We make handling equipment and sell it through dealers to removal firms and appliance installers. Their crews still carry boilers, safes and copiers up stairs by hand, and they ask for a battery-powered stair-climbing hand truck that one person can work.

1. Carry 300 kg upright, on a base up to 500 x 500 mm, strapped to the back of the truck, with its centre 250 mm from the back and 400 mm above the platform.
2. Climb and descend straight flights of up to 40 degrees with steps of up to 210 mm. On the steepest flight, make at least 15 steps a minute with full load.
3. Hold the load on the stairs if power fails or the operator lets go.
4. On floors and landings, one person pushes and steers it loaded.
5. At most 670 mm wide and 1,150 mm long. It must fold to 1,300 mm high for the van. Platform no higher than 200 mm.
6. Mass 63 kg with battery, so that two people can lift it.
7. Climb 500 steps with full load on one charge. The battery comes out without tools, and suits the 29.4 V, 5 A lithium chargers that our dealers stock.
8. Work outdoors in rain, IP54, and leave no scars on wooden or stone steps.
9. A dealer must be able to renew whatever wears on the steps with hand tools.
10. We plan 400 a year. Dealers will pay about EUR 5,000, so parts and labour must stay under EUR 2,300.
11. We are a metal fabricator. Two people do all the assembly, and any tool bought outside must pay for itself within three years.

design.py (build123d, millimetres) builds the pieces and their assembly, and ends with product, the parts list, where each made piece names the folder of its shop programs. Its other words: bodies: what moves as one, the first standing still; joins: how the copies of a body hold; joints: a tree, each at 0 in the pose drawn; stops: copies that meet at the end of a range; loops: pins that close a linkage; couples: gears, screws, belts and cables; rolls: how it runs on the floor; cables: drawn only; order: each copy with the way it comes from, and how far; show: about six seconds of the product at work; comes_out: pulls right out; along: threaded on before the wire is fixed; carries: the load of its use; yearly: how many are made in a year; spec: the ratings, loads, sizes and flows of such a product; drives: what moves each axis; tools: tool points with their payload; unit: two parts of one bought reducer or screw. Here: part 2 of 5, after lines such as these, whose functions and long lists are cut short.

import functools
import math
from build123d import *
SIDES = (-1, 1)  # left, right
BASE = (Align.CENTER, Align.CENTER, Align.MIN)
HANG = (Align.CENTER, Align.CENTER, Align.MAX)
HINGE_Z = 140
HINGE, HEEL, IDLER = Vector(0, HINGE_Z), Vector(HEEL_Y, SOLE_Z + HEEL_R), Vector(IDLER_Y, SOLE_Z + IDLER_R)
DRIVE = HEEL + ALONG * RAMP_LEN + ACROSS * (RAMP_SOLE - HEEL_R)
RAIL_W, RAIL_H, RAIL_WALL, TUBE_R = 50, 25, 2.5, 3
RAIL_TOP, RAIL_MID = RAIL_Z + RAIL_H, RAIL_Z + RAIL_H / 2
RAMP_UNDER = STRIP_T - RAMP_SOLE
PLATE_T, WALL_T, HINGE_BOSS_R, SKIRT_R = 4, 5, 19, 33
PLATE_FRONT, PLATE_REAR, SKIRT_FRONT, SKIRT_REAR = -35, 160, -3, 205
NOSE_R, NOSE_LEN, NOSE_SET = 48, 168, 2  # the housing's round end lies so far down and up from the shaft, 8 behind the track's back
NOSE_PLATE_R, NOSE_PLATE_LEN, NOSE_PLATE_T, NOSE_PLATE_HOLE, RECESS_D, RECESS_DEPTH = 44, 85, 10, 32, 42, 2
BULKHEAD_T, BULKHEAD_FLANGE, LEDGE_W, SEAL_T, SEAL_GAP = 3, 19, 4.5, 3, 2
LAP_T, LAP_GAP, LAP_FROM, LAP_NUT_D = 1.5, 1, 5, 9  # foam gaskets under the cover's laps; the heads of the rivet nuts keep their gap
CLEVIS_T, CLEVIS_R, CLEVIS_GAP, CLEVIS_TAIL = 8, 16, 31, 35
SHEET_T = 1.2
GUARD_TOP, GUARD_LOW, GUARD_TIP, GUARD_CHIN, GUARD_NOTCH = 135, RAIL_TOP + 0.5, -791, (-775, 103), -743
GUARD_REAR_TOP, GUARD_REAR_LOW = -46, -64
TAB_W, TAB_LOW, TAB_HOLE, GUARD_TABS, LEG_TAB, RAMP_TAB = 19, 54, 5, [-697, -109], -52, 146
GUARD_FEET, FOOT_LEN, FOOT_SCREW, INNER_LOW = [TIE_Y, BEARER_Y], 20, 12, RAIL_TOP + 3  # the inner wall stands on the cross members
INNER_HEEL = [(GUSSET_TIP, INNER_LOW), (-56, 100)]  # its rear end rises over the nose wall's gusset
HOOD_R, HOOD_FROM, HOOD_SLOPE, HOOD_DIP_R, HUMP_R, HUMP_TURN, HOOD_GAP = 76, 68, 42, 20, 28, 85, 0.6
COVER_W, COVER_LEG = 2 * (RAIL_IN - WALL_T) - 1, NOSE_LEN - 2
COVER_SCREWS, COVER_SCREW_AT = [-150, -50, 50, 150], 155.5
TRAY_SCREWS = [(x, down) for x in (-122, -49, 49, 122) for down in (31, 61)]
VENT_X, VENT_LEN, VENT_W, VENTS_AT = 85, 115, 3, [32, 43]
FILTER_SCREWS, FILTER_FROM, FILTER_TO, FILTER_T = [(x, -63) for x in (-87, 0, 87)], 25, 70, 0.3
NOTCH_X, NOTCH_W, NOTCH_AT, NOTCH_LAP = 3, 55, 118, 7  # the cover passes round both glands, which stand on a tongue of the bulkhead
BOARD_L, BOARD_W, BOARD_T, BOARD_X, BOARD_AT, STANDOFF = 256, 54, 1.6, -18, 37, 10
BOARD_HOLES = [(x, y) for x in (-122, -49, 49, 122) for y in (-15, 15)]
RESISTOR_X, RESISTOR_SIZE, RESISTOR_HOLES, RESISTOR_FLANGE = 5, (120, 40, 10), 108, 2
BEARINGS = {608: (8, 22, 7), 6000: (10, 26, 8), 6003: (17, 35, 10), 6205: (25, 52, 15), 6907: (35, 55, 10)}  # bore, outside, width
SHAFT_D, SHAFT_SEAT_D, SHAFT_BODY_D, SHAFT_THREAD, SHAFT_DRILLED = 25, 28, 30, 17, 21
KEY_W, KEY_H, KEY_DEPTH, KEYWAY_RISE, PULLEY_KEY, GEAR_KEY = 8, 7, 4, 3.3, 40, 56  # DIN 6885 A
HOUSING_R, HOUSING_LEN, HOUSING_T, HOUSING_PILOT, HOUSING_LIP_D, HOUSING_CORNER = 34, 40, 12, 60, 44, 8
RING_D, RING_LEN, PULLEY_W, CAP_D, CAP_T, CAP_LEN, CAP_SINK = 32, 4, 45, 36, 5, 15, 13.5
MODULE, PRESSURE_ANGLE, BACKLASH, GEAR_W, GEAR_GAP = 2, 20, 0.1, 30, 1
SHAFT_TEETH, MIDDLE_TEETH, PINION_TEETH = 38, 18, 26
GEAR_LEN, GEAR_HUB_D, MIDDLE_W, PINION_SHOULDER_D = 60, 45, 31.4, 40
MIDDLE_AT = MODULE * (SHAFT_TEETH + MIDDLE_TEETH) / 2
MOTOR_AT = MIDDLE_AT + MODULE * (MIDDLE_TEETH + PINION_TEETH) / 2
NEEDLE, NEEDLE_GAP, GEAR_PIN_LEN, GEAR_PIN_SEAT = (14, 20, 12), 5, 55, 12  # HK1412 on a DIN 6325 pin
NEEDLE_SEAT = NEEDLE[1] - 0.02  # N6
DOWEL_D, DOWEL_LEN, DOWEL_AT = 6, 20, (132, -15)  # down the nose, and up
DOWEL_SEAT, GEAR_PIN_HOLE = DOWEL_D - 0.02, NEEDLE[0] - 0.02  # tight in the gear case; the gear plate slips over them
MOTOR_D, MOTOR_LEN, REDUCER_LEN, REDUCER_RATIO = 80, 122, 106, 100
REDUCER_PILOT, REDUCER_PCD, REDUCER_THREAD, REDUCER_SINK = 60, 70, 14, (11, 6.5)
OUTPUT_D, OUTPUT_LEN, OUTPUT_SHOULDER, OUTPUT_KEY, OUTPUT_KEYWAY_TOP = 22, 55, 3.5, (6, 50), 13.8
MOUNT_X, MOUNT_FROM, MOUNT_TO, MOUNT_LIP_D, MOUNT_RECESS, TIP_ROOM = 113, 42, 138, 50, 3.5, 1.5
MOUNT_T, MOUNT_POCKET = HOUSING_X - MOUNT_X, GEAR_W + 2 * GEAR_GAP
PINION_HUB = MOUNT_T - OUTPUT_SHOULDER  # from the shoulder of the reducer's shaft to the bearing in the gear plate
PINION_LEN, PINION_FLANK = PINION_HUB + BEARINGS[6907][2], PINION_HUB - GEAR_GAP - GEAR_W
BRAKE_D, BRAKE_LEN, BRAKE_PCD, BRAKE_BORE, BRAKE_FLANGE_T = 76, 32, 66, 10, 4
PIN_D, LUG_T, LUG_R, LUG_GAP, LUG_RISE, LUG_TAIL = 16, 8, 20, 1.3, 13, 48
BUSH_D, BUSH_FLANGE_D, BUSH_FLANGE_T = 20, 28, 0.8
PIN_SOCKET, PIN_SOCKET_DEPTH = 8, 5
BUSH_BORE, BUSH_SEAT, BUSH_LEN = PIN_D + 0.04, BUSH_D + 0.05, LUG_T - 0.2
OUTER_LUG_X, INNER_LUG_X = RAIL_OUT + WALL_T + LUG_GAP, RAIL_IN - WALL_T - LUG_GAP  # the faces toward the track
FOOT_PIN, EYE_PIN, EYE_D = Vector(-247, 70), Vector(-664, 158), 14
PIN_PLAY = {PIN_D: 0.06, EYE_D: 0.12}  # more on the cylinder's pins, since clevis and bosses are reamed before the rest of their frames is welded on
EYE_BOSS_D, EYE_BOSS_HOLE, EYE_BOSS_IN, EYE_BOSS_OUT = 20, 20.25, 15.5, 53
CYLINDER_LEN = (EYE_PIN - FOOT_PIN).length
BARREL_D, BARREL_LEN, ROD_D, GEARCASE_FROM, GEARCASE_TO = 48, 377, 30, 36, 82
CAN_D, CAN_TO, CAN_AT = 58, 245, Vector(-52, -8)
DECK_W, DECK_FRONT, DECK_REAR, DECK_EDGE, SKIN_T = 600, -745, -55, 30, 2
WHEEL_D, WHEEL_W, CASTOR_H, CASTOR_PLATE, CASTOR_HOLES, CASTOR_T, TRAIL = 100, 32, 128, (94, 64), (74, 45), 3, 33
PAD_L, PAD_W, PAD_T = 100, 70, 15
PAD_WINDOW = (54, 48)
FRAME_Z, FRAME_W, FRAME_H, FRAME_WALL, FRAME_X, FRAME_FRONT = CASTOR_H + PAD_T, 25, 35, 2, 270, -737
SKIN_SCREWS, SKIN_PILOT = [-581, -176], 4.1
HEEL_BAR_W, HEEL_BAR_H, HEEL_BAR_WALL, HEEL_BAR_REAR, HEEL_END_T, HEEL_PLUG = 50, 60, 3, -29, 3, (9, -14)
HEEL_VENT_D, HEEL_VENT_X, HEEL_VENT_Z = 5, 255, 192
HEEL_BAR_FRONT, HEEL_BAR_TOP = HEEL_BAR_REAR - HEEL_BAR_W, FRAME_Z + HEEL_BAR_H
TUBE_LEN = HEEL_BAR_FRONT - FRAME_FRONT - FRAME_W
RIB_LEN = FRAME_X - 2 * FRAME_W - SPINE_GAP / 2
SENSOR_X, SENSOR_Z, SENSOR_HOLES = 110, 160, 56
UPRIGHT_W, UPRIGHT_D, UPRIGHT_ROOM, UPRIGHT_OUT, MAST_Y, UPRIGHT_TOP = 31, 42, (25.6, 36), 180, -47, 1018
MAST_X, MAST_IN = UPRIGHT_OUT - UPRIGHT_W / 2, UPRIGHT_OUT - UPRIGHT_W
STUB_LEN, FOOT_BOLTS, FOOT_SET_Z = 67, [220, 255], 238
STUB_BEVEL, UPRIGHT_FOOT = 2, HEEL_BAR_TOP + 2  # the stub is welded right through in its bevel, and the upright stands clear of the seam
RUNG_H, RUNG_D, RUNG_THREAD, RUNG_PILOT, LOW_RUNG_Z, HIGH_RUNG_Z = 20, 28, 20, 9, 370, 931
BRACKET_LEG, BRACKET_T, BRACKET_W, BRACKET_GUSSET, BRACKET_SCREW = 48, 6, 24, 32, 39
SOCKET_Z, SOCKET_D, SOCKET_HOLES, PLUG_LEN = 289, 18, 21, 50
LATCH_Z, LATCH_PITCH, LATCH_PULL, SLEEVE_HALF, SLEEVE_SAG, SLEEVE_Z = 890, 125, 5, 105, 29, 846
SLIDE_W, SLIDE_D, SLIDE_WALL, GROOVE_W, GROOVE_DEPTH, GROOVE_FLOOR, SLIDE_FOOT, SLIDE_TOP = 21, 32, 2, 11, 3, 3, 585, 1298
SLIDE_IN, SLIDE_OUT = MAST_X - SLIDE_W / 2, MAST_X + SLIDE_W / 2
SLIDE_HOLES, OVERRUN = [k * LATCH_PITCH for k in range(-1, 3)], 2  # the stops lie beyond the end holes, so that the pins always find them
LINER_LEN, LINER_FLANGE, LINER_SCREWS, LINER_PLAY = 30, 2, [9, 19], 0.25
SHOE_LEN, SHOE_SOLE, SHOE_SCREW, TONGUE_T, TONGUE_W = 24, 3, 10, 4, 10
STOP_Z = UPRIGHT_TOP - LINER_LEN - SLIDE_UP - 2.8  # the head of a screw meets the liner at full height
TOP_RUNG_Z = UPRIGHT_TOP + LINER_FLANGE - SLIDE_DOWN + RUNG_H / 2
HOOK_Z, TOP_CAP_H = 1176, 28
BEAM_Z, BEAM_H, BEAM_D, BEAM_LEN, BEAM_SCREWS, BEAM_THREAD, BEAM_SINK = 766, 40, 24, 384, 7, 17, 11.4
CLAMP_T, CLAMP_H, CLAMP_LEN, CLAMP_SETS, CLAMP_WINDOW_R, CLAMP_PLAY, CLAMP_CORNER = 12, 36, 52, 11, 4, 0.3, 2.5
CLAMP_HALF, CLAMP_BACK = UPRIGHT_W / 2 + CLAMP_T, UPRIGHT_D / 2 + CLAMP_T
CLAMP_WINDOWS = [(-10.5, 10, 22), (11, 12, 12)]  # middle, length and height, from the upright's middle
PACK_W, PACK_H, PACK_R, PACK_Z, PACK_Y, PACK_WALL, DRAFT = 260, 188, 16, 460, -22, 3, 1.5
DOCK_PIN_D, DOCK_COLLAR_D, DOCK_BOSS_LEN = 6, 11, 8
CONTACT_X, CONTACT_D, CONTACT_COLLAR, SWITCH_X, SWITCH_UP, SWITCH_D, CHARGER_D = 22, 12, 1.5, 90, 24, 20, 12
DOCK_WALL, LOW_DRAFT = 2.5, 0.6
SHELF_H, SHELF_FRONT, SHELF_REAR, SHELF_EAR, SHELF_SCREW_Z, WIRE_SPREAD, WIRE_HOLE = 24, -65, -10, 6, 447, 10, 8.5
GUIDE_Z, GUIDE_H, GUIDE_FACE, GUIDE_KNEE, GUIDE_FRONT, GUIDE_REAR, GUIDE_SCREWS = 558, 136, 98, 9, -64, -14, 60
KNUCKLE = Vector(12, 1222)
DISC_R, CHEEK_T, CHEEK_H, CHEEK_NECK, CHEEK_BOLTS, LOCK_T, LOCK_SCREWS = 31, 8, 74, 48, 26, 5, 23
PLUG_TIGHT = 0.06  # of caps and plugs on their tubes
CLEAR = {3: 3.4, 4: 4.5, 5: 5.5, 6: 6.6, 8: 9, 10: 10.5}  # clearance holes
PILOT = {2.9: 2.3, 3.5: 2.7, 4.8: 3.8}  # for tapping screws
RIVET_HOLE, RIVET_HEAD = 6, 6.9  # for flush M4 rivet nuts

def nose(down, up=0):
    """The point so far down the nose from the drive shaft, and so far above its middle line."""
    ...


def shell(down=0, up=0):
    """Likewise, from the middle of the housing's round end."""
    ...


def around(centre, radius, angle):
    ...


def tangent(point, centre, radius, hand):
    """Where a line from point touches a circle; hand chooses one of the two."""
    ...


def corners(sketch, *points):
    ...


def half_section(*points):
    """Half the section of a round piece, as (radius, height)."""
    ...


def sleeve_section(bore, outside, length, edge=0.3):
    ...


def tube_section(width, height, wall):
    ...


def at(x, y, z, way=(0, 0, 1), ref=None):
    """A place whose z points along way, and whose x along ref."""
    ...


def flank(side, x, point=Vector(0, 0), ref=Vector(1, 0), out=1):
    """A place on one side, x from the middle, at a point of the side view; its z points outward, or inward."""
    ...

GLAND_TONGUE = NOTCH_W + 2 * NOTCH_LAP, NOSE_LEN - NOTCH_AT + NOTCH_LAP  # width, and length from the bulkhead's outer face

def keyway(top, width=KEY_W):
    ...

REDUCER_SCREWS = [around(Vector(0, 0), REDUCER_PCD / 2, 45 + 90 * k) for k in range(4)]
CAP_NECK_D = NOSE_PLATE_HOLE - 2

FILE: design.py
def make_shaft_cap():
    r, neck, under = CAP_D / 2, CAP_NECK_D / 2, CAP_LEN - CAP_T
    with BuildPart() as cap:  # it reaches through the nose plate, and clamps pulley, ring and bearing against the shaft's shoulder
        revolve(half_section((0, 0), (neck, 0), (neck, under), (r, under), (r, CAP_LEN - 0.8), (r - 0.8, CAP_LEN), (0, CAP_LEN)), Axis.Z)
        with Locations((0, 0, CAP_LEN)):
            CounterSinkHole(CLEAR[6] / 2, CAP_SINK / 2, counter_sink_angle=90)
    return cap.part


def tip_radius(teeth):
    return MODULE * (teeth / 2 + 1)


def mount_outline():
    with BuildSketch(mode=Mode.PRIVATE) as outline:
        with Locations((MOTOR_AT - MOUNT_TO, 0)):
            RectangleRounded(MOUNT_TO - MOUNT_FROM, 2 * HOUSING_R, HOUSING_CORNER, align=(Align.MIN, Align.CENTER))
    return outline.sketch


GEAR_ROOMS = [(0, tip_radius(PINION_TEETH) + TIP_ROOM), (MOTOR_AT - MIDDLE_AT, tip_radius(MIDDLE_TEETH) + TIP_ROOM)]  # place and radius
MOUNT_DOWEL = (MOTOR_AT - DOWEL_AT[0], DOWEL_AT[1])


def make_motor_mount():
    floor = MOUNT_T - MOUNT_POCKET
    with BuildPart() as mount:  # about the reducer's shaft, x up the nose; pinion and middle gear run in its greased pocket
        extrude(mount_outline(), amount=MOUNT_T)
        for x, r in GEAR_ROOMS:
            with Locations((x, 0, MOUNT_T)):
                Hole(r, MOUNT_POCKET)
        Hole(MOUNT_LIP_D / 2)
        Hole(REDUCER_PILOT / 2, MOUNT_RECESS)
        Cone(REDUCER_PILOT / 2 + 0.5, REDUCER_PILOT / 2, 0.5, align=BASE, mode=Mode.SUBTRACT)
        with Locations((MOTOR_AT - MIDDLE_AT, 0, floor)):
            Hole(GEAR_PIN_HOLE / 2, GEAR_PIN_SEAT)
        with Locations((*MOUNT_DOWEL, MOUNT_T)):
            Hole(DOWEL_SEAT / 2, DOWEL_LEN / 2)
        with Locations(*REDUCER_SCREWS):
            Hole(CLEAR[6] / 2)
    return mount.part


def gear_outline(teeth):
    """Involute teeth, with a gap on +x."""
    pitch, pressure = MODULE * teeth / 2, math.radians(PRESSURE_ANGLE)
    base, root, beyond = pitch * math.cos(pressure), pitch - 1.25 * MODULE, tip_radius(teeth) + 0.2

    def flank(r):
        roll = math.acos(min(base / r, 1))
        half_gap = (math.pi * MODULE / 2 + BACKLASH) / (2 * pitch) + math.tan(roll) - roll - math.tan(pressure) + pressure
        return around(Vector(0, 0), r, math.degrees(half_gap))

    start = max(base, root + MODULE / 2)
    upper = [flank(root), *[flank(start + (beyond - start) * (k / 4) ** 1.5) for k in range(5)]]
    lower = [Vector(point.X, -point.Y) for point in upper]
    with BuildSketch(mode=Mode.PRIVATE) as gap:
        with BuildLine():
            Polyline(upper[1], upper[0], lower[0], lower[1])
            Spline(*upper[1:])
            Spline(*lower[1:])
            Polyline(upper[-1], (beyond + MODULE, 0), lower[-1])
        make_face()
        fillet(corners(gap, upper[0], lower[0]), 0.45 * MODULE)
    with BuildSketch(mode=Mode.PRIVATE) as outline:
        Circle(tip_radius(teeth))
        with PolarLocations(0, teeth):
            add(gap.sketch, mode=Mode.SUBTRACT)
    return outline.sketch


def bore_section(d, length):
    """A through bore with a lead-in at each end."""
    r = d / 2
    return half_section((0, 0), (r + 0.4, 0), (r, 0.4), (r, length - 0.4), (r + 0.4, length), (0, length))


def make_shaft_gear():
    with BuildPart() as gear:
        extrude(Pos(0, 0, GEAR_LEN - GEAR_W) * gear_outline(SHAFT_TEETH), amount=GEAR_W)
        Cylinder(GEAR_HUB_D / 2, GEAR_LEN, align=BASE)
        revolve(bore_section(SHAFT_SEAT_D, GEAR_LEN), Axis.Z, mode=Mode.SUBTRACT)
        extrude(keyway(SHAFT_SEAT_D / 2 + KEYWAY_RISE), amount=GEAR_LEN, mode=Mode.SUBTRACT)
    return gear.part


def make_middle_gear():
    with BuildPart() as gear:
        extrude(gear_outline(MIDDLE_TEETH), amount=MIDDLE_W)
        revolve(bore_section(NEEDLE_SEAT, MIDDLE_W), Axis.Z, mode=Mode.SUBTRACT)
    return gear.part


def make_pinion():
    bore, outside, width = BEARINGS[6907]
    with BuildPart() as pinion:  # a bearing at its outer end takes 70% of the tooth load, and the reducer's own the rest, 1.7 kN
        revolve(sleeve_section(OUTPUT_D / 2, bore, PINION_LEN, 0.5), Axis.Z)
        Cylinder(PINION_SHOULDER_D / 2, PINION_HUB, align=BASE)
        chamfer(pinion.edges().filter_by(GeomType.CIRCLE).group_by(Axis.Z)[0].sort_by(SortBy.RADIUS)[-1], 0.5)
        extrude(Pos(0, 0, PINION_FLANK) * gear_outline(PINION_TEETH), amount=GEAR_W)
        revolve(bore_section(OUTPUT_D, PINION_LEN), Axis.Z, mode=Mode.SUBTRACT)
        extrude(keyway(OUTPUT_KEYWAY_TOP, OUTPUT_KEY[0]), amount=PINION_LEN, mode=Mode.SUBTRACT)
    return pinion.part


# The gear motor is one bought unit; z = 0 is the reducer's face, and its shaft points up.
MOTOR_FACE, MOTOR_BACK = -REDUCER_LEN, -REDUCER_LEN - MOTOR_LEN


def make_reducer_housing():
    r = MOTOR_D / 2
    with BuildPart() as housing:
        revolve(half_section((12.55, 3), (REDUCER_PILOT / 2 - 0.5, 3), (REDUCER_PILOT / 2 - 0.02, 2.5), (REDUCER_PILOT / 2 - 0.02, 0), (r, 0), (r, -34), (r - 1, -34), (r - 1, -96), (r, -96), (r, MOTOR_FACE),
                             (20, MOTOR_FACE), (20, -96), (32, -96), (32, -34), (12.55, -34)), Axis.Z)
        with Locations(*REDUCER_SCREWS):
            Hole(6 / 2, REDUCER_THREAD)
    return housing.part


def make_reducer_carrier():
    r = OUTPUT_D / 2
    with BuildPart() as carrier:  # the three planet stages as one body, with the keyed shaft
        revolve(half_section((0, OUTPUT_LEN), (r - 1, OUTPUT_LEN), (r, OUTPUT_LEN - 1), (r, OUTPUT_SHOULDER), (12.5, OUTPUT_SHOULDER), (12.5, -34.1), (31, -34.1), (31, -95.9), (7.5, -95.9), (7.5, -78), (0, -78)), Axis.Z)
        with BuildSketch(Plane.YZ):
            with Locations((0, OUTPUT_LEN - 1 - OUTPUT_KEY[1] / 2)):
                SlotOverall(*OUTPUT_KEY[::-1], rotation=90)
        extrude(amount=r + 2.5)
    return carrier.part


def make_motor_housing():
    r = MOTOR_D / 2
    with BuildPart() as housing:
        revolve(half_section((7.05, MOTOR_FACE), (r, MOTOR_FACE), (r, MOTOR_BACK), (5.05, MOTOR_BACK), (5.05, MOTOR_BACK + 14), (36, MOTOR_BACK + 14), (36, MOTOR_FACE - 12), (7.05, MOTOR_FACE - 12)), Axis.Z)
        with BuildSketch(Plane.XY.offset(MOTOR_BACK + 16)):  # cooling grooves
            with PolarLocations(r, 20):
                Rectangle(3, 5)
        extrude(amount=MOTOR_LEN - 30, mode=Mode.SUBTRACT)
        with Locations(at(0, 0, MOTOR_BACK, (0, 0, -1), (1, 0, 0))):
            with PolarLocations(BRAKE_PCD / 2, 3):
                Hole(4 / 2, 11)
    return housing.part


def make_motor_stator():
    with BuildPart() as stator:
        revolve(half_section((20.5, MOTOR_FACE - 25), (23, MOTOR_FACE - 25), (23, MOTOR_FACE - 15), (33, MOTOR_FACE - 15), (33, MOTOR_FACE - 25), (36, MOTOR_FACE - 25),
                             (36, MOTOR_BACK + 30), (33, MOTOR_BACK + 30), (33, MOTOR_BACK + 20), (23, MOTOR_BACK + 20), (23, MOTOR_BACK + 30), (20.5, MOTOR_BACK + 30)), Axis.Z)
    return stator.part


def make_motor_rotor():
    tail = MOTOR_BACK - BRAKE_FLANGE_T - 16
    with BuildPart() as rotor:  # sun pinion, magnet ring, and the keyed tail for the brake
        revolve(half_section((0, -79), (7, -79), (7, MOTOR_FACE - 12.1), (9, MOTOR_FACE - 12.1), (9, MOTOR_FACE - 25), (20, MOTOR_FACE - 25), (20, MOTOR_BACK + 30), (8, MOTOR_BACK + 30),
                             (8, MOTOR_BACK + 14.1), (BRAKE_BORE / 2, MOTOR_BACK + 14.1), (BRAKE_BORE / 2, tail), (0, tail)), Axis.Z)
        with Locations((0, 0, tail)):
            Box(BRAKE_BORE / 2 + 1.2, 3, 14, align=(Align.MIN, Align.CENTER, Align.MIN))
    return rotor.part


def make_brake_flange():
    with BuildPart() as flange:  # the disc's counter face, of ground steel
        Cylinder(BRAKE_D / 2, BRAKE_FLANGE_T, align=BASE)
        Hole(24 / 2)
        with PolarLocations(BRAKE_PCD / 2, 3):
            Hole(4.3 / 2)
    return flange.part


def make_brake_body():
    with BuildPart() as body:  # armature plate and coil on three hollow screws, which reset the air gap; their threads are left out
        with Locations((0, 0, 5.7)):
            Cylinder(BRAKE_D / 2, BRAKE_LEN - 5.7, align=BASE)
        chamfer(body.edges().group_by(Axis.Z)[-1], 0.8)
        with PolarLocations(BRAKE_PCD / 2, 3):
            Cylinder(7 / 2, 6, align=BASE)
            Hole(4.3 / 2)
        Hole(19 / 2)
    return body.part


def make_brake_disc():
    with BuildPart() as disc:
        revolve(half_section((BRAKE_BORE / 2, 0.1), (28.5, 0.1), (28.5, 5.6), (9, 5.6), (9, 14), (BRAKE_BORE / 2, 14)), Axis.Z)
        Box(BRAKE_BORE / 2 + 1.4, 3, 40, align=(Align.MIN, Align.CENTER, Align.CENTER), mode=Mode.SUBTRACT)
    return disc.part


def make_brake_resistor():
    length, width, height = RESISTOR_SIZE
    with BuildPart() as resistor:
        with BuildSketch():
            RectangleRounded(length, width, 2)
            with GridLocations(RESISTOR_HOLES, 0, 2, 1):
                Circle(CLEAR[4] / 2, mode=Mode.SUBTRACT)
        extrude(amount=RESISTOR_FLANGE)
        Box(RESISTOR_HOLES - 12, width, height, align=BASE)
    return resistor.part


def make_controller_board():
    with BuildPart() as board:
        with BuildSketch():
            RectangleRounded(BOARD_L, BOARD_W, 2)
            with Locations(*BOARD_HOLES):
                Circle(3.2 / 2, mode=Mode.SUBTRACT)
        extrude(amount=BOARD_T)
    return board.part


# ---------------------------------------------------------------- guards and cover
def guard_side(low, tabs, tab_low, heel=((GUARD_REAR_LOW, GUARD_LOW),)):
    """A side wall of a track guard, from its top at the front, round underneath, to its top at the rear."""
    fold = GUARD_TOP - 2 * SHEET_T
    tabs = [p for y in tabs for p in ((y - TAB_W / 2, low), (y - TAB_W / 2, tab_low), (y + TAB_W / 2, tab_low), (y + TAB_W / 2, low))]
    return [(GUARD_TIP, fold), GUARD_CHIN, (GUARD_NOTCH, GUARD_CHIN[1]), (GUARD_NOTCH, low), *tabs, *heel, (GUARD_REAR_TOP, fold)]


def track_guard(side):
    inner = -side * (RAIL_W / 2 + SHEET_T)
    with BuildPart() as guard:  # on the track's middle plane
        with BuildSketch(Plane.XZ.offset(-GUARD_REAR_TOP)):
            with Locations((0, GUARD_TOP)):
                RectangleRounded(RAIL_W + 2 * SHEET_T, GUARD_TOP, 2 * SHEET_T, align=(Align.CENTER, Align.MAX))
            with Locations((0, GUARD_TOP - SHEET_T)):
                RectangleRounded(RAIL_W, GUARD_TOP, SHEET_T, align=(Align.CENTER, Align.MAX), mode=Mode.SUBTRACT)
        extrude(amount=GUARD_REAR_TOP - GUARD_TIP)
        for wall, points in ((side, guard_side(GUARD_LOW, GUARD_TABS, TAB_LOW)), (-side, guard_side(INNER_LOW, [], 0, INNER_HEEL))):
            with BuildSketch(Plane.YZ):
                with Locations((GUARD_TIP, 0)):
                    Rectangle(GUARD_REAR_TOP - GUARD_TIP, GUARD_TOP, align=(Align.MIN, Align.MIN))
                Polygon((GUARD_TIP, GUARD_TOP), *points, (GUARD_REAR_TOP, GUARD_TOP), align=None, mode=Mode.SUBTRACT)
                with Locations(*[(y, RAIL_MID) for y in GUARD_TABS]):
                    Circle(TAB_HOLE / 2)
            extrude(amount=wall * RAIL_W, mode=Mode.SUBTRACT)
        for y in GUARD_FEET:
            with BuildSketch(Plane((inner, y, RAIL_TOP), x_dir=(-side, 0, 0), z_dir=(0, side, 0))) as foot:
                Polygon((-SHEET_T, 0), (FOOT_LEN, 0), (FOOT_LEN, SHEET_T), (0, SHEET_T), (0, 5), (-SHEET_T, 5), align=None)
                fillet(corners(foot, (-SHEET_T, 0)), 2 * SHEET_T)
                fillet(corners(foot, (0, SHEET_T)), SHEET_T)
            extrude(amount=TAB_W / 2, both=True)
            with Locations((inner - side * FOOT_SCREW, y)):
                Hole(TAB_HOLE / 2)
    return guard.part


def make_left_track_guard():
    return track_guard(-1)


def make_right_track_guard():
    return track_guard(1)


HOOD_CREST = around(DRIVE, HOOD_R, 90 + HOOD_SLOPE)
HOOD_KNEE = HOOD_CREST.X - (HOOD_CREST.Y - HINGE_Z - HUMP_R) / math.tan(math.radians(HOOD_SLOPE))
HOOD_DIP = Vector(HOOD_KNEE - HOOD_DIP_R * math.tan(math.radians(HOOD_SLOPE / 2)), HINGE_Z + HUMP_R + HOOD_DIP_R)


def hood_line(depth):
    """The hood's top line, so far under its outer face: over the pulley, down the slope, through the dip and over the hinge."""
    with BuildLine(mode=Mode.PRIVATE) as line:
        crest = CenterArc(DRIVE, HOOD_R - depth, HOOD_FROM, 90 + HOOD_SLOPE - HOOD_FROM)
        dip = CenterArc(HOOD_DIP, HOOD_DIP_R + depth, -90, HOOD_SLOPE)
        hump = CenterArc(HINGE, HUMP_R - depth, 90, HUMP_TURN)
        Line(crest @ 1, dip @ 1)
        Line(dip @ 0, hump @ 0)
    return line.edges(), crest @ 0, hump @ 1


def make_hood_top():
    (outer, a, b), (inner, c, d) = hood_line(0), hood_line(SHEET_T)
    with BuildPart() as top:
        with BuildSketch():
            with BuildLine():
                add([*outer, *inner])
                Line(a, c)
                Line(b, d)
            make_face()
        extrude(amount=RAIL_W / 2 + SHEET_T, both=True)
    return top.part


def make_hood_side():
    edges, rear, front = hood_line(SHEET_T)
    boss, plate_r, low = HINGE_BOSS_R + HOOD_GAP, NOSE_PLATE_R + HOOD_GAP, RAMP_UNDER + 5
    toe, heel, plate_end = Vector(PLATE_FRONT - HOOD_GAP, GUARD_LOW), nose(PLATE_REAR - HOOD_GAP, low), NOSE_PLATE_LEN + HOOD_GAP
    up, down = tangent(toe, HINGE, boss, -1), tangent(heel, HINGE, boss, 1)
    shoulder = GUARD_TOP - 2 * SHEET_T
    with BuildPart() as side:
        with BuildSketch():
            with BuildLine():
                add(edges)
                Polyline(front, (front.X, GUARD_TOP), (GUARD_REAR_TOP + 1, shoulder), (GUARD_REAR_LOW + 1, GUARD_LOW), (LEG_TAB - TAB_W / 2, GUARD_LOW), (LEG_TAB - TAB_W / 2, TAB_LOW),
                         (LEG_TAB + TAB_W / 2, TAB_LOW), (LEG_TAB + TAB_W / 2, GUARD_LOW), toe, up)
                ThreePointArc(up, around(HINGE, boss, 100), down)
                Polyline(down, heel, nose(plate_end, low), nose(plate_end, plate_r), nose(0, plate_r))
                RadiusArc(nose(0, plate_r), around(DRIVE, plate_r, HOOD_FROM + 8), plate_r)
                Line(around(DRIVE, plate_r, HOOD_FROM + 8), rear)
            make_face()
            with Locations((LEG_TAB, RAIL_MID), nose(RAMP_TAB, RAMP_UNDER + RAIL_H / 2)):
                Circle(TAB_HOLE / 2, mode=Mode.SUBTRACT)
        extrude(amount=SHEET_T)
    return side.part


def make_hood_cheek():
    r, low = HOOD_R - SHEET_T, NOSE_R + HOOD_GAP
    end = around(HOOD_DIP, HOOD_DIP_R + SHEET_T, HOOD_SLOPE - 90)
    with BuildPart() as cheek:  # stands just over the nose wall
        with BuildSketch():
            with BuildLine():
                crest = CenterArc(DRIVE, r, HOOD_FROM, 90 + HOOD_SLOPE - HOOD_FROM)
                Polyline(crest @ 1, end, shell(NOSE_LEN, low), shell(0, low))
                RadiusArc(shell(0, low), around(shell(), low, HOOD_FROM + 3), low)
                Line(around(shell(), low, HOOD_FROM + 3), crest @ 0)
            make_face()
        extrude(amount=SHEET_T)
    return cheek.part


def cover_openings():
    """In the cover's upper leg."""
    with BuildSketch(mode=Mode.PRIVATE) as openings:
        with Locations(*[(x, -down) for x, down in TRAY_SCREWS]):
            Circle(CLEAR[3] / 2)
        with Locations(*[(x, -COVER_SCREW_AT) for x in COVER_SCREWS]):
            Circle(CLEAR[4] / 2)
        with Locations((NOTCH_X, -NOTCH_AT)):
            RectangleRounded(NOTCH_W, NOSE_LEN, 8, align=(Align.CENTER, Align.MAX))
    return openings.sketch


def make_nose_cover():
    with BuildPart() as cover:  # about its round end, y up the nose, z out of its upper face
        with BuildSketch(Plane.YZ):
            for r, mode in ((NOSE_R, Mode.ADD), (NOSE_R - SHEET_T, Mode.SUBTRACT)):
                with Locations((-NOSE_LEN, 0)):
                    SlotCenterToCenter(2 * NOSE_LEN, 2 * r, mode=mode)
            with Locations((-COVER_LEG, 0)):
                Rectangle(2 * NOSE_LEN, 3 * NOSE_R, align=(Align.MAX, Align.CENTER), mode=Mode.SUBTRACT)
        extrude(amount=COVER_W / 2, both=True)
        extrude(cover_openings(), amount=NOSE_R, mode=Mode.SUBTRACT)
        with BuildSketch():
            with Locations(*[(x, -COVER_SCREW_AT) for x in COVER_SCREWS]):
                Circle(CLEAR[4] / 2)
            with Locations(*[(side * VENT_X, -down) for side in SIDES for down in VENTS_AT]):
                SlotOverall(VENT_LEN, VENT_W)
            with Locations(*FILTER_SCREWS):
                Circle(CLEAR[3] / 2)
        extrude(amount=-NOSE_R, mode=Mode.SUBTRACT)
    return cover.part


def lap_gasket(notched):
    with BuildPart() as gasket:  # in the cover's frame, at its free thickness; it meets the ends of the ledges' seals
        with BuildSketch():
            with Locations((0, LAP_FROM - NOSE_LEN)):
                Rectangle(COVER_W, BULKHEAD_FLANGE + 1 - LAP_FROM, align=(Align.CENTER, Align.MIN))
            if notched:  # it runs round the glands with the cover's edge
                with Locations((NOTCH_X, GLAND_TONGUE[1] - NOSE_LEN)):
                    RectangleRounded(GLAND_TONGUE[0], GLAND_TONGUE[1] - LAP_FROM, 6, align=(Align.CENTER, Align.MAX))
                add(cover_openings(), mode=Mode.SUBTRACT)
            with Locations(*[(x, -COVER_SCREW_AT) for x in COVER_SCREWS]):
                Circle(LAP_NUT_D / 2 + 0.25, mode=Mode.SUBTRACT)
        extrude(amount=LAP_T)
    return gasket.part


def make_upper_gasket():
    return lap_gasket(True)


def make_lower_gasket():
    return lap_gasket(False)


FILTER_SIZE = 2 * VENT_X + VENT_LEN + 10, FILTER_TO - FILTER_FROM


def make_vent_filter():
    with BuildPart() as part:  # behind the vents
        with BuildSketch():
            with Locations((0, -FILTER_FROM)):
                RectangleRounded(*FILTER_SIZE, 3, align=(Align.CENTER, Align.MAX))
            with Locations(*FILTER_SCREWS):
                Circle(CLEAR[3] / 2, mode=Mode.SUBTRACT)
        extrude(amount=FILTER_T)
    return part.part


# ---------------------------------------------------------------- tilt cylinder, a bought unit about its foot pin: z along the rod, x along the pins
def make_cylinder_body():
    with BuildPart() as body:
        with BuildSketch(Plane.XY.offset(GEARCASE_TO)):
            Circle(BARREL_D / 2)
        extrude(amount=BARREL_LEN - GEARCASE_TO)
        with Locations((0, 0, BARREL_LEN)):
            Hole(ROD_D / 2 + 0.05, BARREL_LEN - GEARCASE_TO - 10)
        with BuildSketch(Plane.XY.offset(GEARCASE_TO)):
            with Locations(CAN_AT):
                Circle(CAN_D / 2)
            SlotCenterPoint(CAN_AT / 2, CAN_AT, 26)
            Circle(BARREL_D / 2 - 4, mode=Mode.SUBTRACT)
        extrude(amount=CAN_TO - GEARCASE_TO)
    return body.part


def make_cylinder_gearcase():
    with BuildPart() as case:
        with BuildSketch(Plane.XY.offset(GEARCASE_FROM)):
            SlotCenterPoint(CAN_AT / 2, CAN_AT, CAN_D + 3)
        extrude(amount=GEARCASE_TO - GEARCASE_FROM)
        with BuildSketch(Plane.YZ):
            Circle(EYE_D)
            Rectangle(2 * EYE_D, GEARCASE_FROM, align=(Align.CENTER, Align.MIN))
            Circle(EYE_D / 2 + 0.02, mode=Mode.SUBTRACT)
        extrude(amount=CLEVIS_GAP / 2 - 0.3, both=True)
    return case.part


def make_cylinder_rod():
    with BuildPart() as rod:
        with Locations((0, 0, GEARCASE_TO + 10)):
            Cylinder(ROD_D / 2, CYLINDER_LEN - GEARCASE_TO + 6, align=BASE)
        chamfer(rod.edges().group_by(Axis.Z)[-1], 3)
        with Locations(at(0, 0, CYLINDER_LEN, (1, 0, 0))):
            Hole(EYE_D / 2 + 0.02)
    return rod.part


def pin_profile(d, grip):
    r, head, end = (d - PIN_PLAY[d]) / 2, d / 2 + 3, -grip - 5  # the groove takes a DIN 6799 clip 12
    return [(0, 4), (head - 0.5, 4), (head, 3.5), (head, 0), (r, 0), (r, -grip), (6, -grip), (6, -grip - 1.35), (r, -grip - 1.35), (r, end + 1), (r - 1, end), (0, end)]


def clevis_pin(d, grip):
    with BuildPart() as pin:
        revolve(half_section(*pin_profile(d, grip)), Axis.Z)
    return pin.part


FOOT_GRIP, EYE_GRIP, HINGE_GRIP = CLEVIS_GAP + 2 * CLEVIS_T + 0.5, 2 * EYE_BOSS_OUT + 0.5, OUTER_LUG_X - INNER_LUG_X + 2 * LUG_T + 0.5


def make_foot_pin():
    return clevis_pin(EYE_D, FOOT_GRIP)


def make_eye_pin():
    return clevis_pin(EYE_D, EYE_GRIP)


def make_hinge_pin():
    top = pin_profile(PIN_D, HINGE_GRIP)[0][1]
    with BuildPart() as pin:
        add(clevis_pin(PIN_D, HINGE_GRIP))
        extrude(hex_socket(PIN_SOCKET, top), amount=-PIN_SOCKET_DEPTH, mode=Mode.SUBTRACT)
        with Locations((0, 0, top)):
            Hole(PIN_SOCKET / 2 + 0.05, PIN_SOCKET_DEPTH + 2)  # room for the broach's chips
    return pin.part


def make_eye_boss():
    with BuildPart() as boss:  # carries the pin right up to the rod
        Cylinder(EYE_BOSS_D / 2, EYE_BOSS_OUT - EYE_BOSS_IN, align=BASE)
        Hole(EYE_D / 2)
    return boss.part

# ---------------------------------------------------------------- deck
SENSOR_SEATS = [at(-HEEL_BAR_W / 2, SENSOR_Z - FRAME_Z - HEEL_BAR_H / 2, SENSOR_X + side * SENSOR_HOLES / 2, (-1, 0, 0)) for side in SIDES]
HEEL_VENTS = [at(HEEL_BAR_W / 2, HEEL_VENT_Z - FRAME_Z - HEEL_BAR_H / 2, side * HEEL_VENT_X, (1, 0, 0)) for side in SIDES]


def make_heel_bar():
    with BuildPart() as bar:  # z across the truck, x toward the rear, y up
        extrude(tube_section(HEEL_BAR_W, HEEL_BAR_H, HEEL_BAR_WALL), amount=FRAME_X - HEEL_END_T, both=True)
        with Locations(*SENSOR_SEATS):
            CounterSinkHole(RIVET_HOLE / 2, RIVET_HEAD / 2, HEEL_BAR_WALL + 1, 90)
        with Locations(*HEEL_VENTS):
            Hole(HEEL_VENT_D / 2, HEEL_BAR_WALL + 1)
    return bar.part


def make_heel_end():
    with BuildPart() as end:
        with BuildSketch():
            RectangleRounded(HEEL_BAR_W, HEEL_BAR_H, TUBE_R + HEEL_BAR_WALL / 2)
            with Locations(HEEL_PLUG):
                Circle(6 / 2, mode=Mode.SUBTRACT)  # M6
        extrude(amount=HEEL_END_T)
    return end.part


def make_side_tube():
    with BuildPart() as tube:  # z runs forward from the heel bar, y up
        extrude(tube_section(FRAME_W, FRAME_H, FRAME_WALL), amount=TUBE_LEN)
        with BuildSketch(Plane.XZ):
            with Locations(*[(0, HEEL_BAR_FRONT - y) for y in SKIN_SCREWS]):
                Circle(SKIN_PILOT / 2)
        extrude(amount=-FRAME_H, mode=Mode.SUBTRACT)
    return tube.part


def make_spine_tube():
    with BuildPart() as tube:
        extrude(tube_section(FRAME_W, FRAME_H, FRAME_WALL), amount=TUBE_LEN)
        with Locations(at(0, EYE_PIN.Y - FRAME_Z - FRAME_H / 2, HEEL_BAR_FRONT - EYE_PIN.X, (1, 0, 0))):
            Hole(EYE_BOSS_HOLE / 2)
    return tube.part


def make_front_tube():
    with BuildPart() as tube:
        extrude(tube_section(FRAME_W, FRAME_H, FRAME_WALL), amount=FRAME_X, both=True)
    return tube.part


def make_deck_rib():
    with BuildPart() as tube:
        extrude(tube_section(FRAME_W, FRAME_H, FRAME_WALL), amount=RIB_LEN)
    return tube.part


def make_mast_stub():
    with BuildPart() as stub:
        extrude(tube_section(FRAME_W, FRAME_H, HEEL_BAR_WALL), amount=STUB_LEN)
        chamfer(stub.faces().sort_by(Axis.Z)[0].outer_wire().edges(), STUB_BEVEL)
        with Locations(*[at(0, 0, z - HEEL_BAR_TOP, (1, 0, 0)) for z in FOOT_BOLTS]):
            Hole(CLEAR[8] / 2)
    return stub.part


def make_wheel_pad():
    with BuildPart() as pad:
        with BuildSketch():
            Rectangle(PAD_L, PAD_W)
            RectangleRounded(*PAD_WINDOW, 8, mode=Mode.SUBTRACT)
            with GridLocations(*CASTOR_HOLES, 2, 2):
                Circle(8 / 2, mode=Mode.SUBTRACT)  # M8
        extrude(amount=PAD_T)
    return pad.part


def make_hinge_lug():
    under, top = FRAME_Z - HINGE_Z, LUG_RISE + LUG_R
    tail = Vector(-LUG_TAIL, under - 8)
    low = tangent(tail, Vector(0, 0), LUG_R, 1)
    with BuildPart() as lug:  # about the hinge; it wraps the heel bar's lower corner
        with BuildSketch():
            with BuildLine():
                Polyline((0, top), (HEEL_BAR_REAR, top), (HEEL_BAR_REAR, under), (-LUG_TAIL, under), tail, low)
                ThreePointArc(low, (0, -LUG_R), (LUG_R, 0))
                Line((LUG_R, 0), (LUG_R, LUG_RISE))
                RadiusArc((LUG_R, LUG_RISE), (0, top), -LUG_R)
            make_face()
            Circle(BUSH_D / 2, mode=Mode.SUBTRACT)
        extrude(amount=LUG_T)
    return lug.part


def make_hinge_bush():
    bore, r, flange = BUSH_BORE / 2, BUSH_SEAT / 2, BUSH_FLANGE_D / 2
    with BuildPart() as bush:
        revolve(half_section((bore + 0.3, -BUSH_FLANGE_T), (flange, -BUSH_FLANGE_T), (flange, 0), (r, 0), (r, BUSH_LEN - 0.5), (r - 0.5, BUSH_LEN), (bore + 0.3, BUSH_LEN), (bore, BUSH_LEN - 0.3), (bore, 0.3 - BUSH_FLANGE_T)), Axis.Z)
    return bush.part


SKIN_FOLD, LIP_RELIEF, SKIN_NOTCH = 2 * SKIN_T, 2, 1
SKIN_HALF, SKIN_FRONT, SKIN_LIP = DECK_W / 2 - SKIN_FOLD, DECK_FRONT + SKIN_FOLD, HEEL_BAR_FRONT - SKIN_FOLD
SKIN_HOLES = [(side * (FRAME_X - FRAME_W / 2), y) for side in SIDES for y in SKIN_SCREWS]


def fold_section(height):
    """A flange with its bend: it starts at the origin along +x on top of y = 0 - SKIN_T .. 0, and turns down."""
    with BuildSketch(mode=Mode.PRIVATE) as section:
        with BuildLine():
            RadiusArc((0, 0), (SKIN_FOLD, -SKIN_FOLD), SKIN_FOLD)
            Polyline((SKIN_FOLD, -SKIN_FOLD), (SKIN_FOLD, -height), (SKIN_T, -height), (SKIN_T, -SKIN_FOLD))
            RadiusArc((SKIN_T, -SKIN_FOLD), (0, -SKIN_T), -SKIN_T)
            Line((0, -SKIN_T), (0, 0))
        make_face()
    return section.face()


def skin_plan():
    """What stays flat of the deck skin."""
    with BuildSketch(mode=Mode.PRIVATE) as plan:
        with Locations((0, SKIN_FRONT)):
            Rectangle(2 * SKIN_HALF, DECK_REAR - SKIN_FRONT, align=(Align.CENTER, Align.MIN))
        with Locations((0, SKIN_LIP)):
            Rectangle(2 * FRAME_X, HEEL_BAR_W, align=(Align.CENTER, Align.MIN), mode=Mode.SUBTRACT)
        with Locations(*[(side * (FRAME_X + LIP_RELIEF / 2), SKIN_LIP - LIP_RELIEF) for side in SIDES]):
            Rectangle(LIP_RELIEF, HEEL_BAR_W, align=(Align.CENTER, Align.MIN), mode=Mode.SUBTRACT)
        with Locations(*[(side * SKIN_HALF, SKIN_FRONT) for side in SIDES]):
            Rectangle(2 * SKIN_NOTCH, 2 * SKIN_NOTCH, mode=Mode.SUBTRACT)  # corner relief
        with Locations(*SKIN_HOLES):
            Circle(CLEAR[5] / 2, mode=Mode.SUBTRACT)
    return plan.sketch


def make_deck_skin():
    edge, run = fold_section(DECK_EDGE), DECK_REAR - SKIN_FRONT - SKIN_NOTCH
    with BuildPart() as skin:  # z = 0 is its underside
        extrude(skin_plan(), amount=SKIN_T)
        for side in SIDES:
            extrude(at(side * SKIN_HALF, DECK_REAR, SKIN_T, (0, -side, 0), (side, 0, 0)) * edge, amount=run, dir=(0, -1, 0))
        extrude(at(0, SKIN_FRONT, SKIN_T, (-1, 0, 0), (0, -1, 0)) * edge, amount=SKIN_HALF - SKIN_NOTCH, both=True)
        extrude(at(0, SKIN_LIP, 0, (-1, 0, 0), (0, 1, 0)) * fold_section(HEEL_BAR_H - FRAME_H), amount=FRAME_X, both=True)  # the lip turns up
    return skin.part


# Castors are bought; the plate's top is z = 0, and the wheel rolls along y.
CASTOR_DROP, HUB_W = CASTOR_H - WHEEL_D / 2, 40


def castor_legs(outline, y):
    """The two legs of a fork, with the axle bolt through them."""
    with BuildPart(mode=Mode.PRIVATE) as legs:
        with BuildSketch(Plane.YZ.offset(HUB_W / 2 + 0.2), Plane.YZ.offset(-HUB_W / 2 - 0.2 - CASTOR_T)) as leg:
            Polygon(*outline, align=None)
            with Locations((y, -CASTOR_DROP)):
                Circle(13)
        extrude(amount=CASTOR_T)
        with BuildSketch(Plane.YZ.offset(HUB_W / 2 + CASTOR_T), Plane.YZ.offset(-HUB_W / 2 - CASTOR_T - 6)):
            with Locations((y, -CASTOR_DROP)):
                RegularPolygon(7.5, 6)
        extrude(amount=6)
        with Locations(at(0, y, -CASTOR_DROP, (1, 0, 0))):
            Cylinder(11.9 / 2, HUB_W + CASTOR_T)
    return legs.part


def make_wheel_bracket():
    with BuildPart() as bracket:
        with BuildSketch():
            RectangleRounded(*CASTOR_PLATE[::-1], 8)
            with GridLocations(*CASTOR_HOLES[::-1], 2, 2):
                Circle(CLEAR[8] / 2, mode=Mode.SUBTRACT)
        extrude(amount=-CASTOR_T)
        add(castor_legs([(-26, -1), (-21, -20), (-24, -48), (-12, -83), (12, -83), (24, -48), (21, -20), (26, -1)], 0))
    return bracket.part


def make_castor_plate():
    with BuildPart() as part:
        with BuildSketch():
            RectangleRounded(*CASTOR_PLATE, 8)
            with GridLocations(*CASTOR_HOLES, 2, 2):
                Circle(CLEAR[8] / 2, mode=Mode.SUBTRACT)
        extrude(amount=-CASTOR_T)
        revolve(half_section((0, -CASTOR_T), (27, -CASTOR_T), (27, -8), (6, -8), (6, -20.2), (11, -20.2), (11, -23), (0, -23)), Axis.Z)  # upper race and king pin
    return part.part


def make_castor_fork():
    with BuildPart() as fork:
        revolve(half_section((6.05, -8.1), (27, -8.1), (30, -11), (30, -17), (27, -20.1), (6.05, -20.1)), Axis.Z)
        add(castor_legs([(-19, -14), (-14, -34), (TRAIL - 11, -85), (TRAIL + 13, -76), (36, -36), (19, -14)], TRAIL))
        with BuildSketch(Plane.YZ.offset(HUB_W / 2 + CASTOR_T)):  # side brake pedal, drawn released and as one with the fork
            Polygon((TRAIL - 24, -56), (TRAIL - 30, -60), (TRAIL - 28, -63), (TRAIL - 22, -60), (TRAIL + 22, -60), (TRAIL + 30, -52), (TRAIL + 28, -49), (TRAIL + 20, -56), align=None)
        extrude(amount=16)
    return fork.part


def make_wheel_tyre():
    with BuildPart() as tyre:
        with BuildSketch(Plane.XZ) as section:
            with Locations((37, 0)):
                Rectangle(WHEEL_D / 2 - 37, WHEEL_W, align=(Align.MIN, Align.CENTER))
            fillet(section.vertices().group_by(Axis.X)[-1], 8)
        revolve(axis=Axis.Z)
    return tyre.part


def make_wheel_centre():
    half = [(6, HUB_W / 2), (14, HUB_W / 2), (16, 6), (31, 6), (33, WHEEL_W / 2), (37, WHEEL_W / 2)]
    with BuildPart() as centre:
        revolve(half_section(*half, *[(r, -z) for r, z in half[::-1]]), Axis.Z)
    return centre.part


def make_tilt_sensor():
    with BuildPart() as sensor:
        with BuildSketch():
            RectangleRounded(SENSOR_HOLES + 12, 24, 3)
            with GridLocations(SENSOR_HOLES, 0, 2, 1):
                Circle(CLEAR[4] / 2, mode=Mode.SUBTRACT)
        extrude(amount=3)
        Box(42, 24, 18, align=BASE)
    return sensor.part


# ---------------------------------------------------------------- mast
def upright_section():
    with BuildSketch(mode=Mode.PRIVATE) as section:
        RectangleRounded(UPRIGHT_W, UPRIGHT_D, 3)
        RectangleRounded(*UPRIGHT_ROOM, 1, mode=Mode.SUBTRACT)
    return section.sketch


DOCK_SCREWS = [SHELF_SCREW_Z, GUIDE_Z - GUIDE_SCREWS, GUIDE_Z + GUIDE_SCREWS]
BRACKET_SEATS = [(LOW_RUNG_Z - RUNG_H / 2, -1), (HIGH_RUNG_Z + RUNG_H / 2, 1)]  # the rung's face, and the way the bracket points
SOCKET_SCREWS = [(a * SOCKET_HOLES / 2, SOCKET_Z + b * SOCKET_HOLES / 2) for a in SIDES for b in SIDES]


def upright_holes(wired):
    """(wall, across, height, diameter): wall 1 is the outer one, -1 the inner one."""
    holes = [(wall, 0, z, CLEAR[8]) for wall in SIDES for z in FOOT_BOLTS]
    holes += [(wall, 0, z, d) for wall, d in ((1, 12), (-1, 4.2)) for z in DOCK_SCREWS]
    holes += [(-1, 0, z + way * BRACKET_SCREW, PILOT[4.8]) for z, way in BRACKET_SEATS]
    holes += [(-1, 0, UPRIGHT_TOP - down, PILOT[2.9]) for down in LINER_SCREWS]
    holes += [(-1, 0, LATCH_Z, 10)]  # M10 x 1 for the latch
    if wired:
        holes += [(-1, 0, SOCKET_Z, SOCKET_D + 0.5), *[(-1, y, z, PILOT[2.9]) for y, z in SOCKET_SCREWS], *[(-1, side * WIRE_SPREAD, SHELF_SCREW_Z, 6) for side in SIDES]]
    return holes


def upright(side):
    wired = side > 0
    with BuildPart() as part:  # x points outward
        extrude(upright_section(), amount=UPRIGHT_TOP - UPRIGHT_FOOT)
        for wall in SIDES:
            with BuildSketch(Plane.YZ):
                for y, z, d in [hole[1:] for hole in upright_holes(wired) if hole[0] == wall]:
                    with Locations((y, z - UPRIGHT_FOOT)):
                        Circle(d / 2)
            extrude(amount=wall * UPRIGHT_W, mode=Mode.SUBTRACT)
        with Locations(at(0, side * UPRIGHT_D / 2, FOOT_SET_Z - UPRIGHT_FOOT, (0, side, 0))):
            Hole(5 / 2, UPRIGHT_D / 2)  # M5: a set screw takes up the play on the stub
    return part.part


def make_left_upright():
    return upright(-1)


def make_right_upright():
    return upright(1)


def rung_section():
    with BuildSketch(mode=Mode.PRIVATE) as section:  # a box with a screw port in its thick web
        RectangleRounded(RUNG_D, RUNG_H, 2)
        RectangleRounded(RUNG_D - 4, RUNG_H - 4, 1, mode=Mode.SUBTRACT)
        Rectangle(8, RUNG_H - 2)
        Circle(4.8)
        Circle(5 / 2, mode=Mode.SUBTRACT)
    return section.sketch


def make_rung():
    with BuildPart() as rung:  # the brackets lie on +y
        extrude(rung_section(), amount=MAST_IN, both=True)
        with Locations(*[at(0, RUNG_H / 2, side * (MAST_IN - BRACKET_SCREW), (0, 1, 0)) for side in SIDES]):
            Hole(PILOT[4.8] / 2, RUNG_PILOT)
    return rung.part


def make_top_rung():
    with BuildPart() as rung:
        extrude(rung_section(), amount=SLIDE_IN, both=True)
        with Locations(*[at(0, 0, side * SLIDE_IN, (0, 0, side)) for side in SIDES]):
            Hole(6 / 2, RUNG_THREAD)  # M6
    return rung.part


def bracket_section():
    leg, t, gusset = BRACKET_LEG, BRACKET_T, BRACKET_GUSSET
    with BuildSketch(mode=Mode.PRIVATE) as section:
        Polygon((0, 0), (leg, 0), (leg, t), (gusset, t), (t, gusset), (t, leg), (0, leg), align=None)
        fillet(section.vertices(), 1)
        with Locations((12, 12)):
            Circle(9 / 2, mode=Mode.SUBTRACT)
    return section.sketch


def make_corner_bracket():
    with BuildPart() as bracket:
        extrude(bracket_section(), amount=BRACKET_W / 2, both=True)
        with Locations(at(BRACKET_SCREW, 0, 0, (0, 1, 0)), at(0, BRACKET_SCREW, 0, (1, 0, 0))):
            Hole(CLEAR[5] / 2)
    return bracket.part


def slide_section():
    with BuildSketch(mode=Mode.PRIVATE) as section:  # the grooves pass the screws inside the upright; two webs bear the squeeze of the bolts
        RectangleRounded(SLIDE_W, SLIDE_D, 2)
        RectangleRounded(SLIDE_W - 2 * SLIDE_WALL, SLIDE_D - 2 * SLIDE_WALL, 1, mode=Mode.SUBTRACT)
        Rectangle(SLIDE_W, GROOVE_W + 2 * SLIDE_WALL)
        Rectangle(SLIDE_W - 2 * (GROOVE_DEPTH + GROOVE_FLOOR), GROOVE_W, mode=Mode.SUBTRACT)
        with GridLocations(SLIDE_W, 0, 2, 1):
            Rectangle(2 * GROOVE_DEPTH, GROOVE_W, mode=Mode.SUBTRACT)
    return section.sketch


CHEEK_BOLT_Z = [KNUCKLE.Y + side * CHEEK_BOLTS for side in SIDES]


def slide_holes():
    """(wall, height, diameter), as for the uprights."""
    holes = [(wall, z, CLEAR[6]) for wall in SIDES for z in (HOOK_Z, *CHEEK_BOLT_Z)] + [(-1, TOP_RUNG_Z, CLEAR[6]), (1, TOP_RUNG_Z, CLEAR[10])]  # the rung's screw lies inside
    return holes + [(-1, LATCH_Z - lift, CLEAR[6]) for lift in SLIDE_HOLES] + [(1, z, PILOT[2.9]) for z in (SLIDE_FOOT + SHOE_SCREW, STOP_Z)]


def make_mast_slide():
    with BuildPart() as slide:  # x points outward
        extrude(slide_section(), amount=SLIDE_TOP - SLIDE_FOOT)
        for wall, z, d in slide_holes():
            with Locations(at(0, 0, z - SLIDE_FOOT, (wall, 0, 0))):
                Cylinder(d / 2, SLIDE_W, align=BASE, mode=Mode.SUBTRACT)
    return slide.part


def liner_bore():
    with BuildSketch(mode=Mode.PRIVATE) as bore:  # one rib takes the tips of the liner's screws, the other stops the slide
        RectangleRounded(SLIDE_W + 2 * LINER_PLAY, SLIDE_D + 2 * LINER_PLAY, 2)
        with GridLocations(SLIDE_W, 0, 2, 1):
            Rectangle(2 * (GROOVE_DEPTH - 0.4), GROOVE_W - 4, mode=Mode.SUBTRACT)
    return bore.sketch


def mast_liner_moulding():
    with BuildPart() as liner:  # hangs by its flange in the upright's mouth, x outward
        with BuildSketch():
            RectangleRounded(UPRIGHT_W, UPRIGHT_D, 3)
            add(liner_bore(), mode=Mode.SUBTRACT)
        extrude(amount=LINER_FLANGE)
        with BuildSketch():
            RectangleRounded(UPRIGHT_ROOM[0] - 0.2, UPRIGHT_ROOM[1] - 0.2, 1.5)
        extrude(amount=-LINER_LEN, taper=LOW_DRAFT)
        extrude(liner_bore(), amount=-LINER_LEN, taper=-LOW_DRAFT, mode=Mode.SUBTRACT)
    return liner.part


def make_mast_liner():
    with BuildPart() as liner:
        add(mast_liner_moulding())
        with Locations(*[at(0, 0, -down, (-1, 0, 0)) for down in LINER_SCREWS]):  # the screws cut their thread through the upright's wall and on into these
            Cylinder(PILOT[2.9] / 2, UPRIGHT_W, align=BASE, mode=Mode.SUBTRACT)
    return liner.part


TONGUE_X = SLIDE_W / 2 - GROOVE_DEPTH - GROOVE_FLOOR  # inside the floor of the outer groove


def slide_shoe_moulding():
    with BuildPart() as shoe:  # two cheeks and a tongue on a sole, x outward
        with BuildSketch() as sole:
            RectangleRounded(UPRIGHT_ROOM[0] - 2 * LINER_PLAY, UPRIGHT_ROOM[1] - 2 * LINER_PLAY, 1.5)
            with GridLocations(SLIDE_W + 2 * GROOVE_DEPTH, 0, 2, 1):
                Rectangle(4 * GROOVE_DEPTH, GROOVE_W + 4, mode=Mode.SUBTRACT)
        extrude(amount=-SHOE_SOLE)
        with BuildSketch():
            add(sole.sketch)
            RectangleRounded(SLIDE_W + 0.2, SLIDE_D + 0.2, 2, mode=Mode.SUBTRACT)
        extrude(amount=SHOE_LEN, taper=LOW_DRAFT)
        with BuildSketch():
            with Locations((TONGUE_X, 0)):
                RectangleRounded(TONGUE_T, TONGUE_W, 1, align=(Align.MAX, Align.CENTER))
        extrude(amount=SHOE_SCREW + 6, taper=LOW_DRAFT)
    return shoe.part


def make_slide_shoe():
    with BuildPart() as shoe:
        add(slide_shoe_moulding())
        with Locations(at(0, 0, SHOE_SCREW, (1, 0, 0))):
            Hole(PILOT[2.9] / 2)
    return shoe.part


def beam_section():
    with BuildSketch(mode=Mode.PRIVATE) as section:
        RectangleRounded(BEAM_D, BEAM_H, 2)
        with GridLocations(BEAM_D, 0, 2, 1):
            Rectangle(4, 4, mode=Mode.SUBTRACT)
        with GridLocations(0, 24, 1, 2):
            RectangleRounded(BEAM_D - 5, 11, 1, mode=Mode.SUBTRACT)
        Circle(6.8 / 2, mode=Mode.SUBTRACT)
    return section.sketch


BEAM_HOLES = [side * (MAST_X + way * BEAM_SCREWS) for side in SIDES for way in SIDES]


def make_strap_beam():
    with BuildPart() as beam:  # z across the truck, y up
        extrude(beam_section(), amount=BEAM_LEN / 2, both=True)
        with Locations(*[at(0, 0, side * BEAM_LEN / 2, (0, 0, side)) for side in SIDES]):
            Hole(8 / 2, BEAM_THREAD)  # M8
        with Locations(*[at(BEAM_D / 2, 0, z, (1, 0, 0)) for z in BEAM_HOLES]):
            CounterSinkHole(CLEAR[5] / 2, BEAM_SINK / 2, counter_sink_angle=90)
    return beam.part


def clamp_section():
    with BuildSketch(mode=Mode.PRIVATE) as section:  # about the upright, x outward
        with Locations((0, CLAMP_BACK)):
            Rectangle(2 * CLAMP_HALF, CLAMP_LEN, align=(Align.CENTER, Align.MAX))
        fillet(section.vertices().group_by(Axis.Y)[0], 3)
        with Locations((CLAMP_PLAY / 2, UPRIGHT_D / 2)):
            RectangleRounded(UPRIGHT_W + CLAMP_PLAY, CLAMP_LEN, CLAMP_CORNER, align=(Align.CENTER, Align.MAX), mode=Mode.SUBTRACT)
    return section.sketch


def make_beam_clamp():
    with BuildPart() as clamp:  # one channel: the push of its two set screws (1.5 N m, 3.8 kN in all) closes through its own back, and the beam's screws carry none of it
        extrude(clamp_section(), amount=CLAMP_H / 2, both=True)
        with BuildSketch(Plane.YZ):
            for y, length, height in CLAMP_WINDOWS:
                with Locations((y, 0)):
                    RectangleRounded(length, height, CLAMP_WINDOW_R)
        extrude(amount=CLAMP_HALF, both=True, mode=Mode.SUBTRACT)
        with Locations(*[at(CLAMP_HALF, 0, side * CLAMP_SETS, (1, 0, 0)) for side in SIDES]):
            Hole(4 / 2, CLAMP_T)  # M4
        with Locations(*[at(side * BEAM_SCREWS, CLAMP_BACK, 0, (0, 1, 0)) for side in SIDES]):
            Hole(5 / 2, CLAMP_T + 1)  # M5
    return clamp.part


def make_latch_body():
    with BuildPart() as body:  # the spring lies inside
        with BuildSketch():
            RegularPolygon(6, 6, major_radius=False)
        extrude(amount=4)
        Cylinder(4.5, 7, align=BASE)
        Cylinder(10 / 2, 7, align=HANG)
        Hole(6.05 / 2)
        with Locations((0, 0, -3)):
            Cylinder(4, LATCH_PULL + 1.5, align=BASE, mode=Mode.SUBTRACT)
    return body.part


def make_latch_pin():
    with BuildPart() as pin:
        revolve(half_section((0, -12), (2.5, -12), (3, -11.5), (3, -3), (3.9, -3), (3.9, -1.5), (3, -1.5), (3, 8), (0, 8)), Axis.Z)
        with Locations(at(0, 0, 11.5, (0, 1, 0))):
            Torus(3.2, 1.2)
    return pin.part


def make_top_cap():
    with BuildPart() as cap:
        with BuildSketch(Plane.XY.offset(2)):
            RectangleRounded(SLIDE_W + 3, SLIDE_D + 4, 3)
        extrude(amount=-TOP_CAP_H)
        fillet(cap.edges().group_by(Axis.Z)[-1], 1.5)
        with BuildSketch():
            RectangleRounded(SLIDE_W - PLUG_TIGHT, SLIDE_D - PLUG_TIGHT, 2)
        extrude(amount=-TOP_CAP_H, mode=Mode.SUBTRACT)
    return cap.part


# ---------------------------------------------------------------- battery dock
def shelf_body(inset):
    """The outside of the shelf, or with the wall as inset its room; z = 0 is its top."""
    with BuildPart(mode=Mode.PRIVATE) as body:
        with BuildSketch(Plane.XY.offset(-SHELF_H)):
            for half, front in ((MAST_IN, SHELF_FRONT), (MAST_IN + SHELF_EAR, MAST_Y + UPRIGHT_D / 2)):  # ears behind the uprights keep it level
                with Locations((0, front + inset)):
                    Rectangle(2 * (half - inset), SHELF_REAR - front - 2 * inset, align=(Align.CENTER, Align.MIN))
        extrude(amount=SHELF_H - inset, taper=LOW_DRAFT)
        fillet(body.edges().filter_by(Axis.X).group_by(Axis.Z)[-1].group_by(Axis.Y)[0], 3.5 - inset)
    return body.part


DOCK_SEAT = 2 * CONTACT_COLLAR + 0.3  # takes the collars of pin and socket


def dock_shelf_moulding():
    with BuildPart() as shelf:  # open underneath
        add(shelf_body(0))
        add(shelf_body(DOCK_WALL), mode=Mode.SUBTRACT)
        with Locations(*[(side * CONTACT_X, PACK_Y) for side in SIDES]):
            Cylinder(9.4, DOCK_SEAT + DOCK_WALL, align=HANG)
            Cone(6.3, 6.5, DOCK_BOSS_LEN, align=HANG)
            Cone(7.9, 8, DOCK_SEAT, align=HANG, mode=Mode.SUBTRACT)
            Hole(DOCK_PIN_D / 2 + 0.15)
    return shelf.part


SHELF_HOLES = [*[(side, MAST_Y, CLEAR[4]) for side in SIDES], *[(1, MAST_Y + way * WIRE_SPREAD, WIRE_HOLE) for way in SIDES]]  # end, place and diameter


def make_dock_shelf():
    with BuildPart() as shelf:
        add(dock_shelf_moulding())
        for side, y, d in SHELF_HOLES:
            with Locations(at(side * MAST_IN, y, SHELF_SCREW_Z - PACK_Z, (side, 0, 0))):
                Hole(d / 2, DOCK_WALL + 1)
    return shelf.part
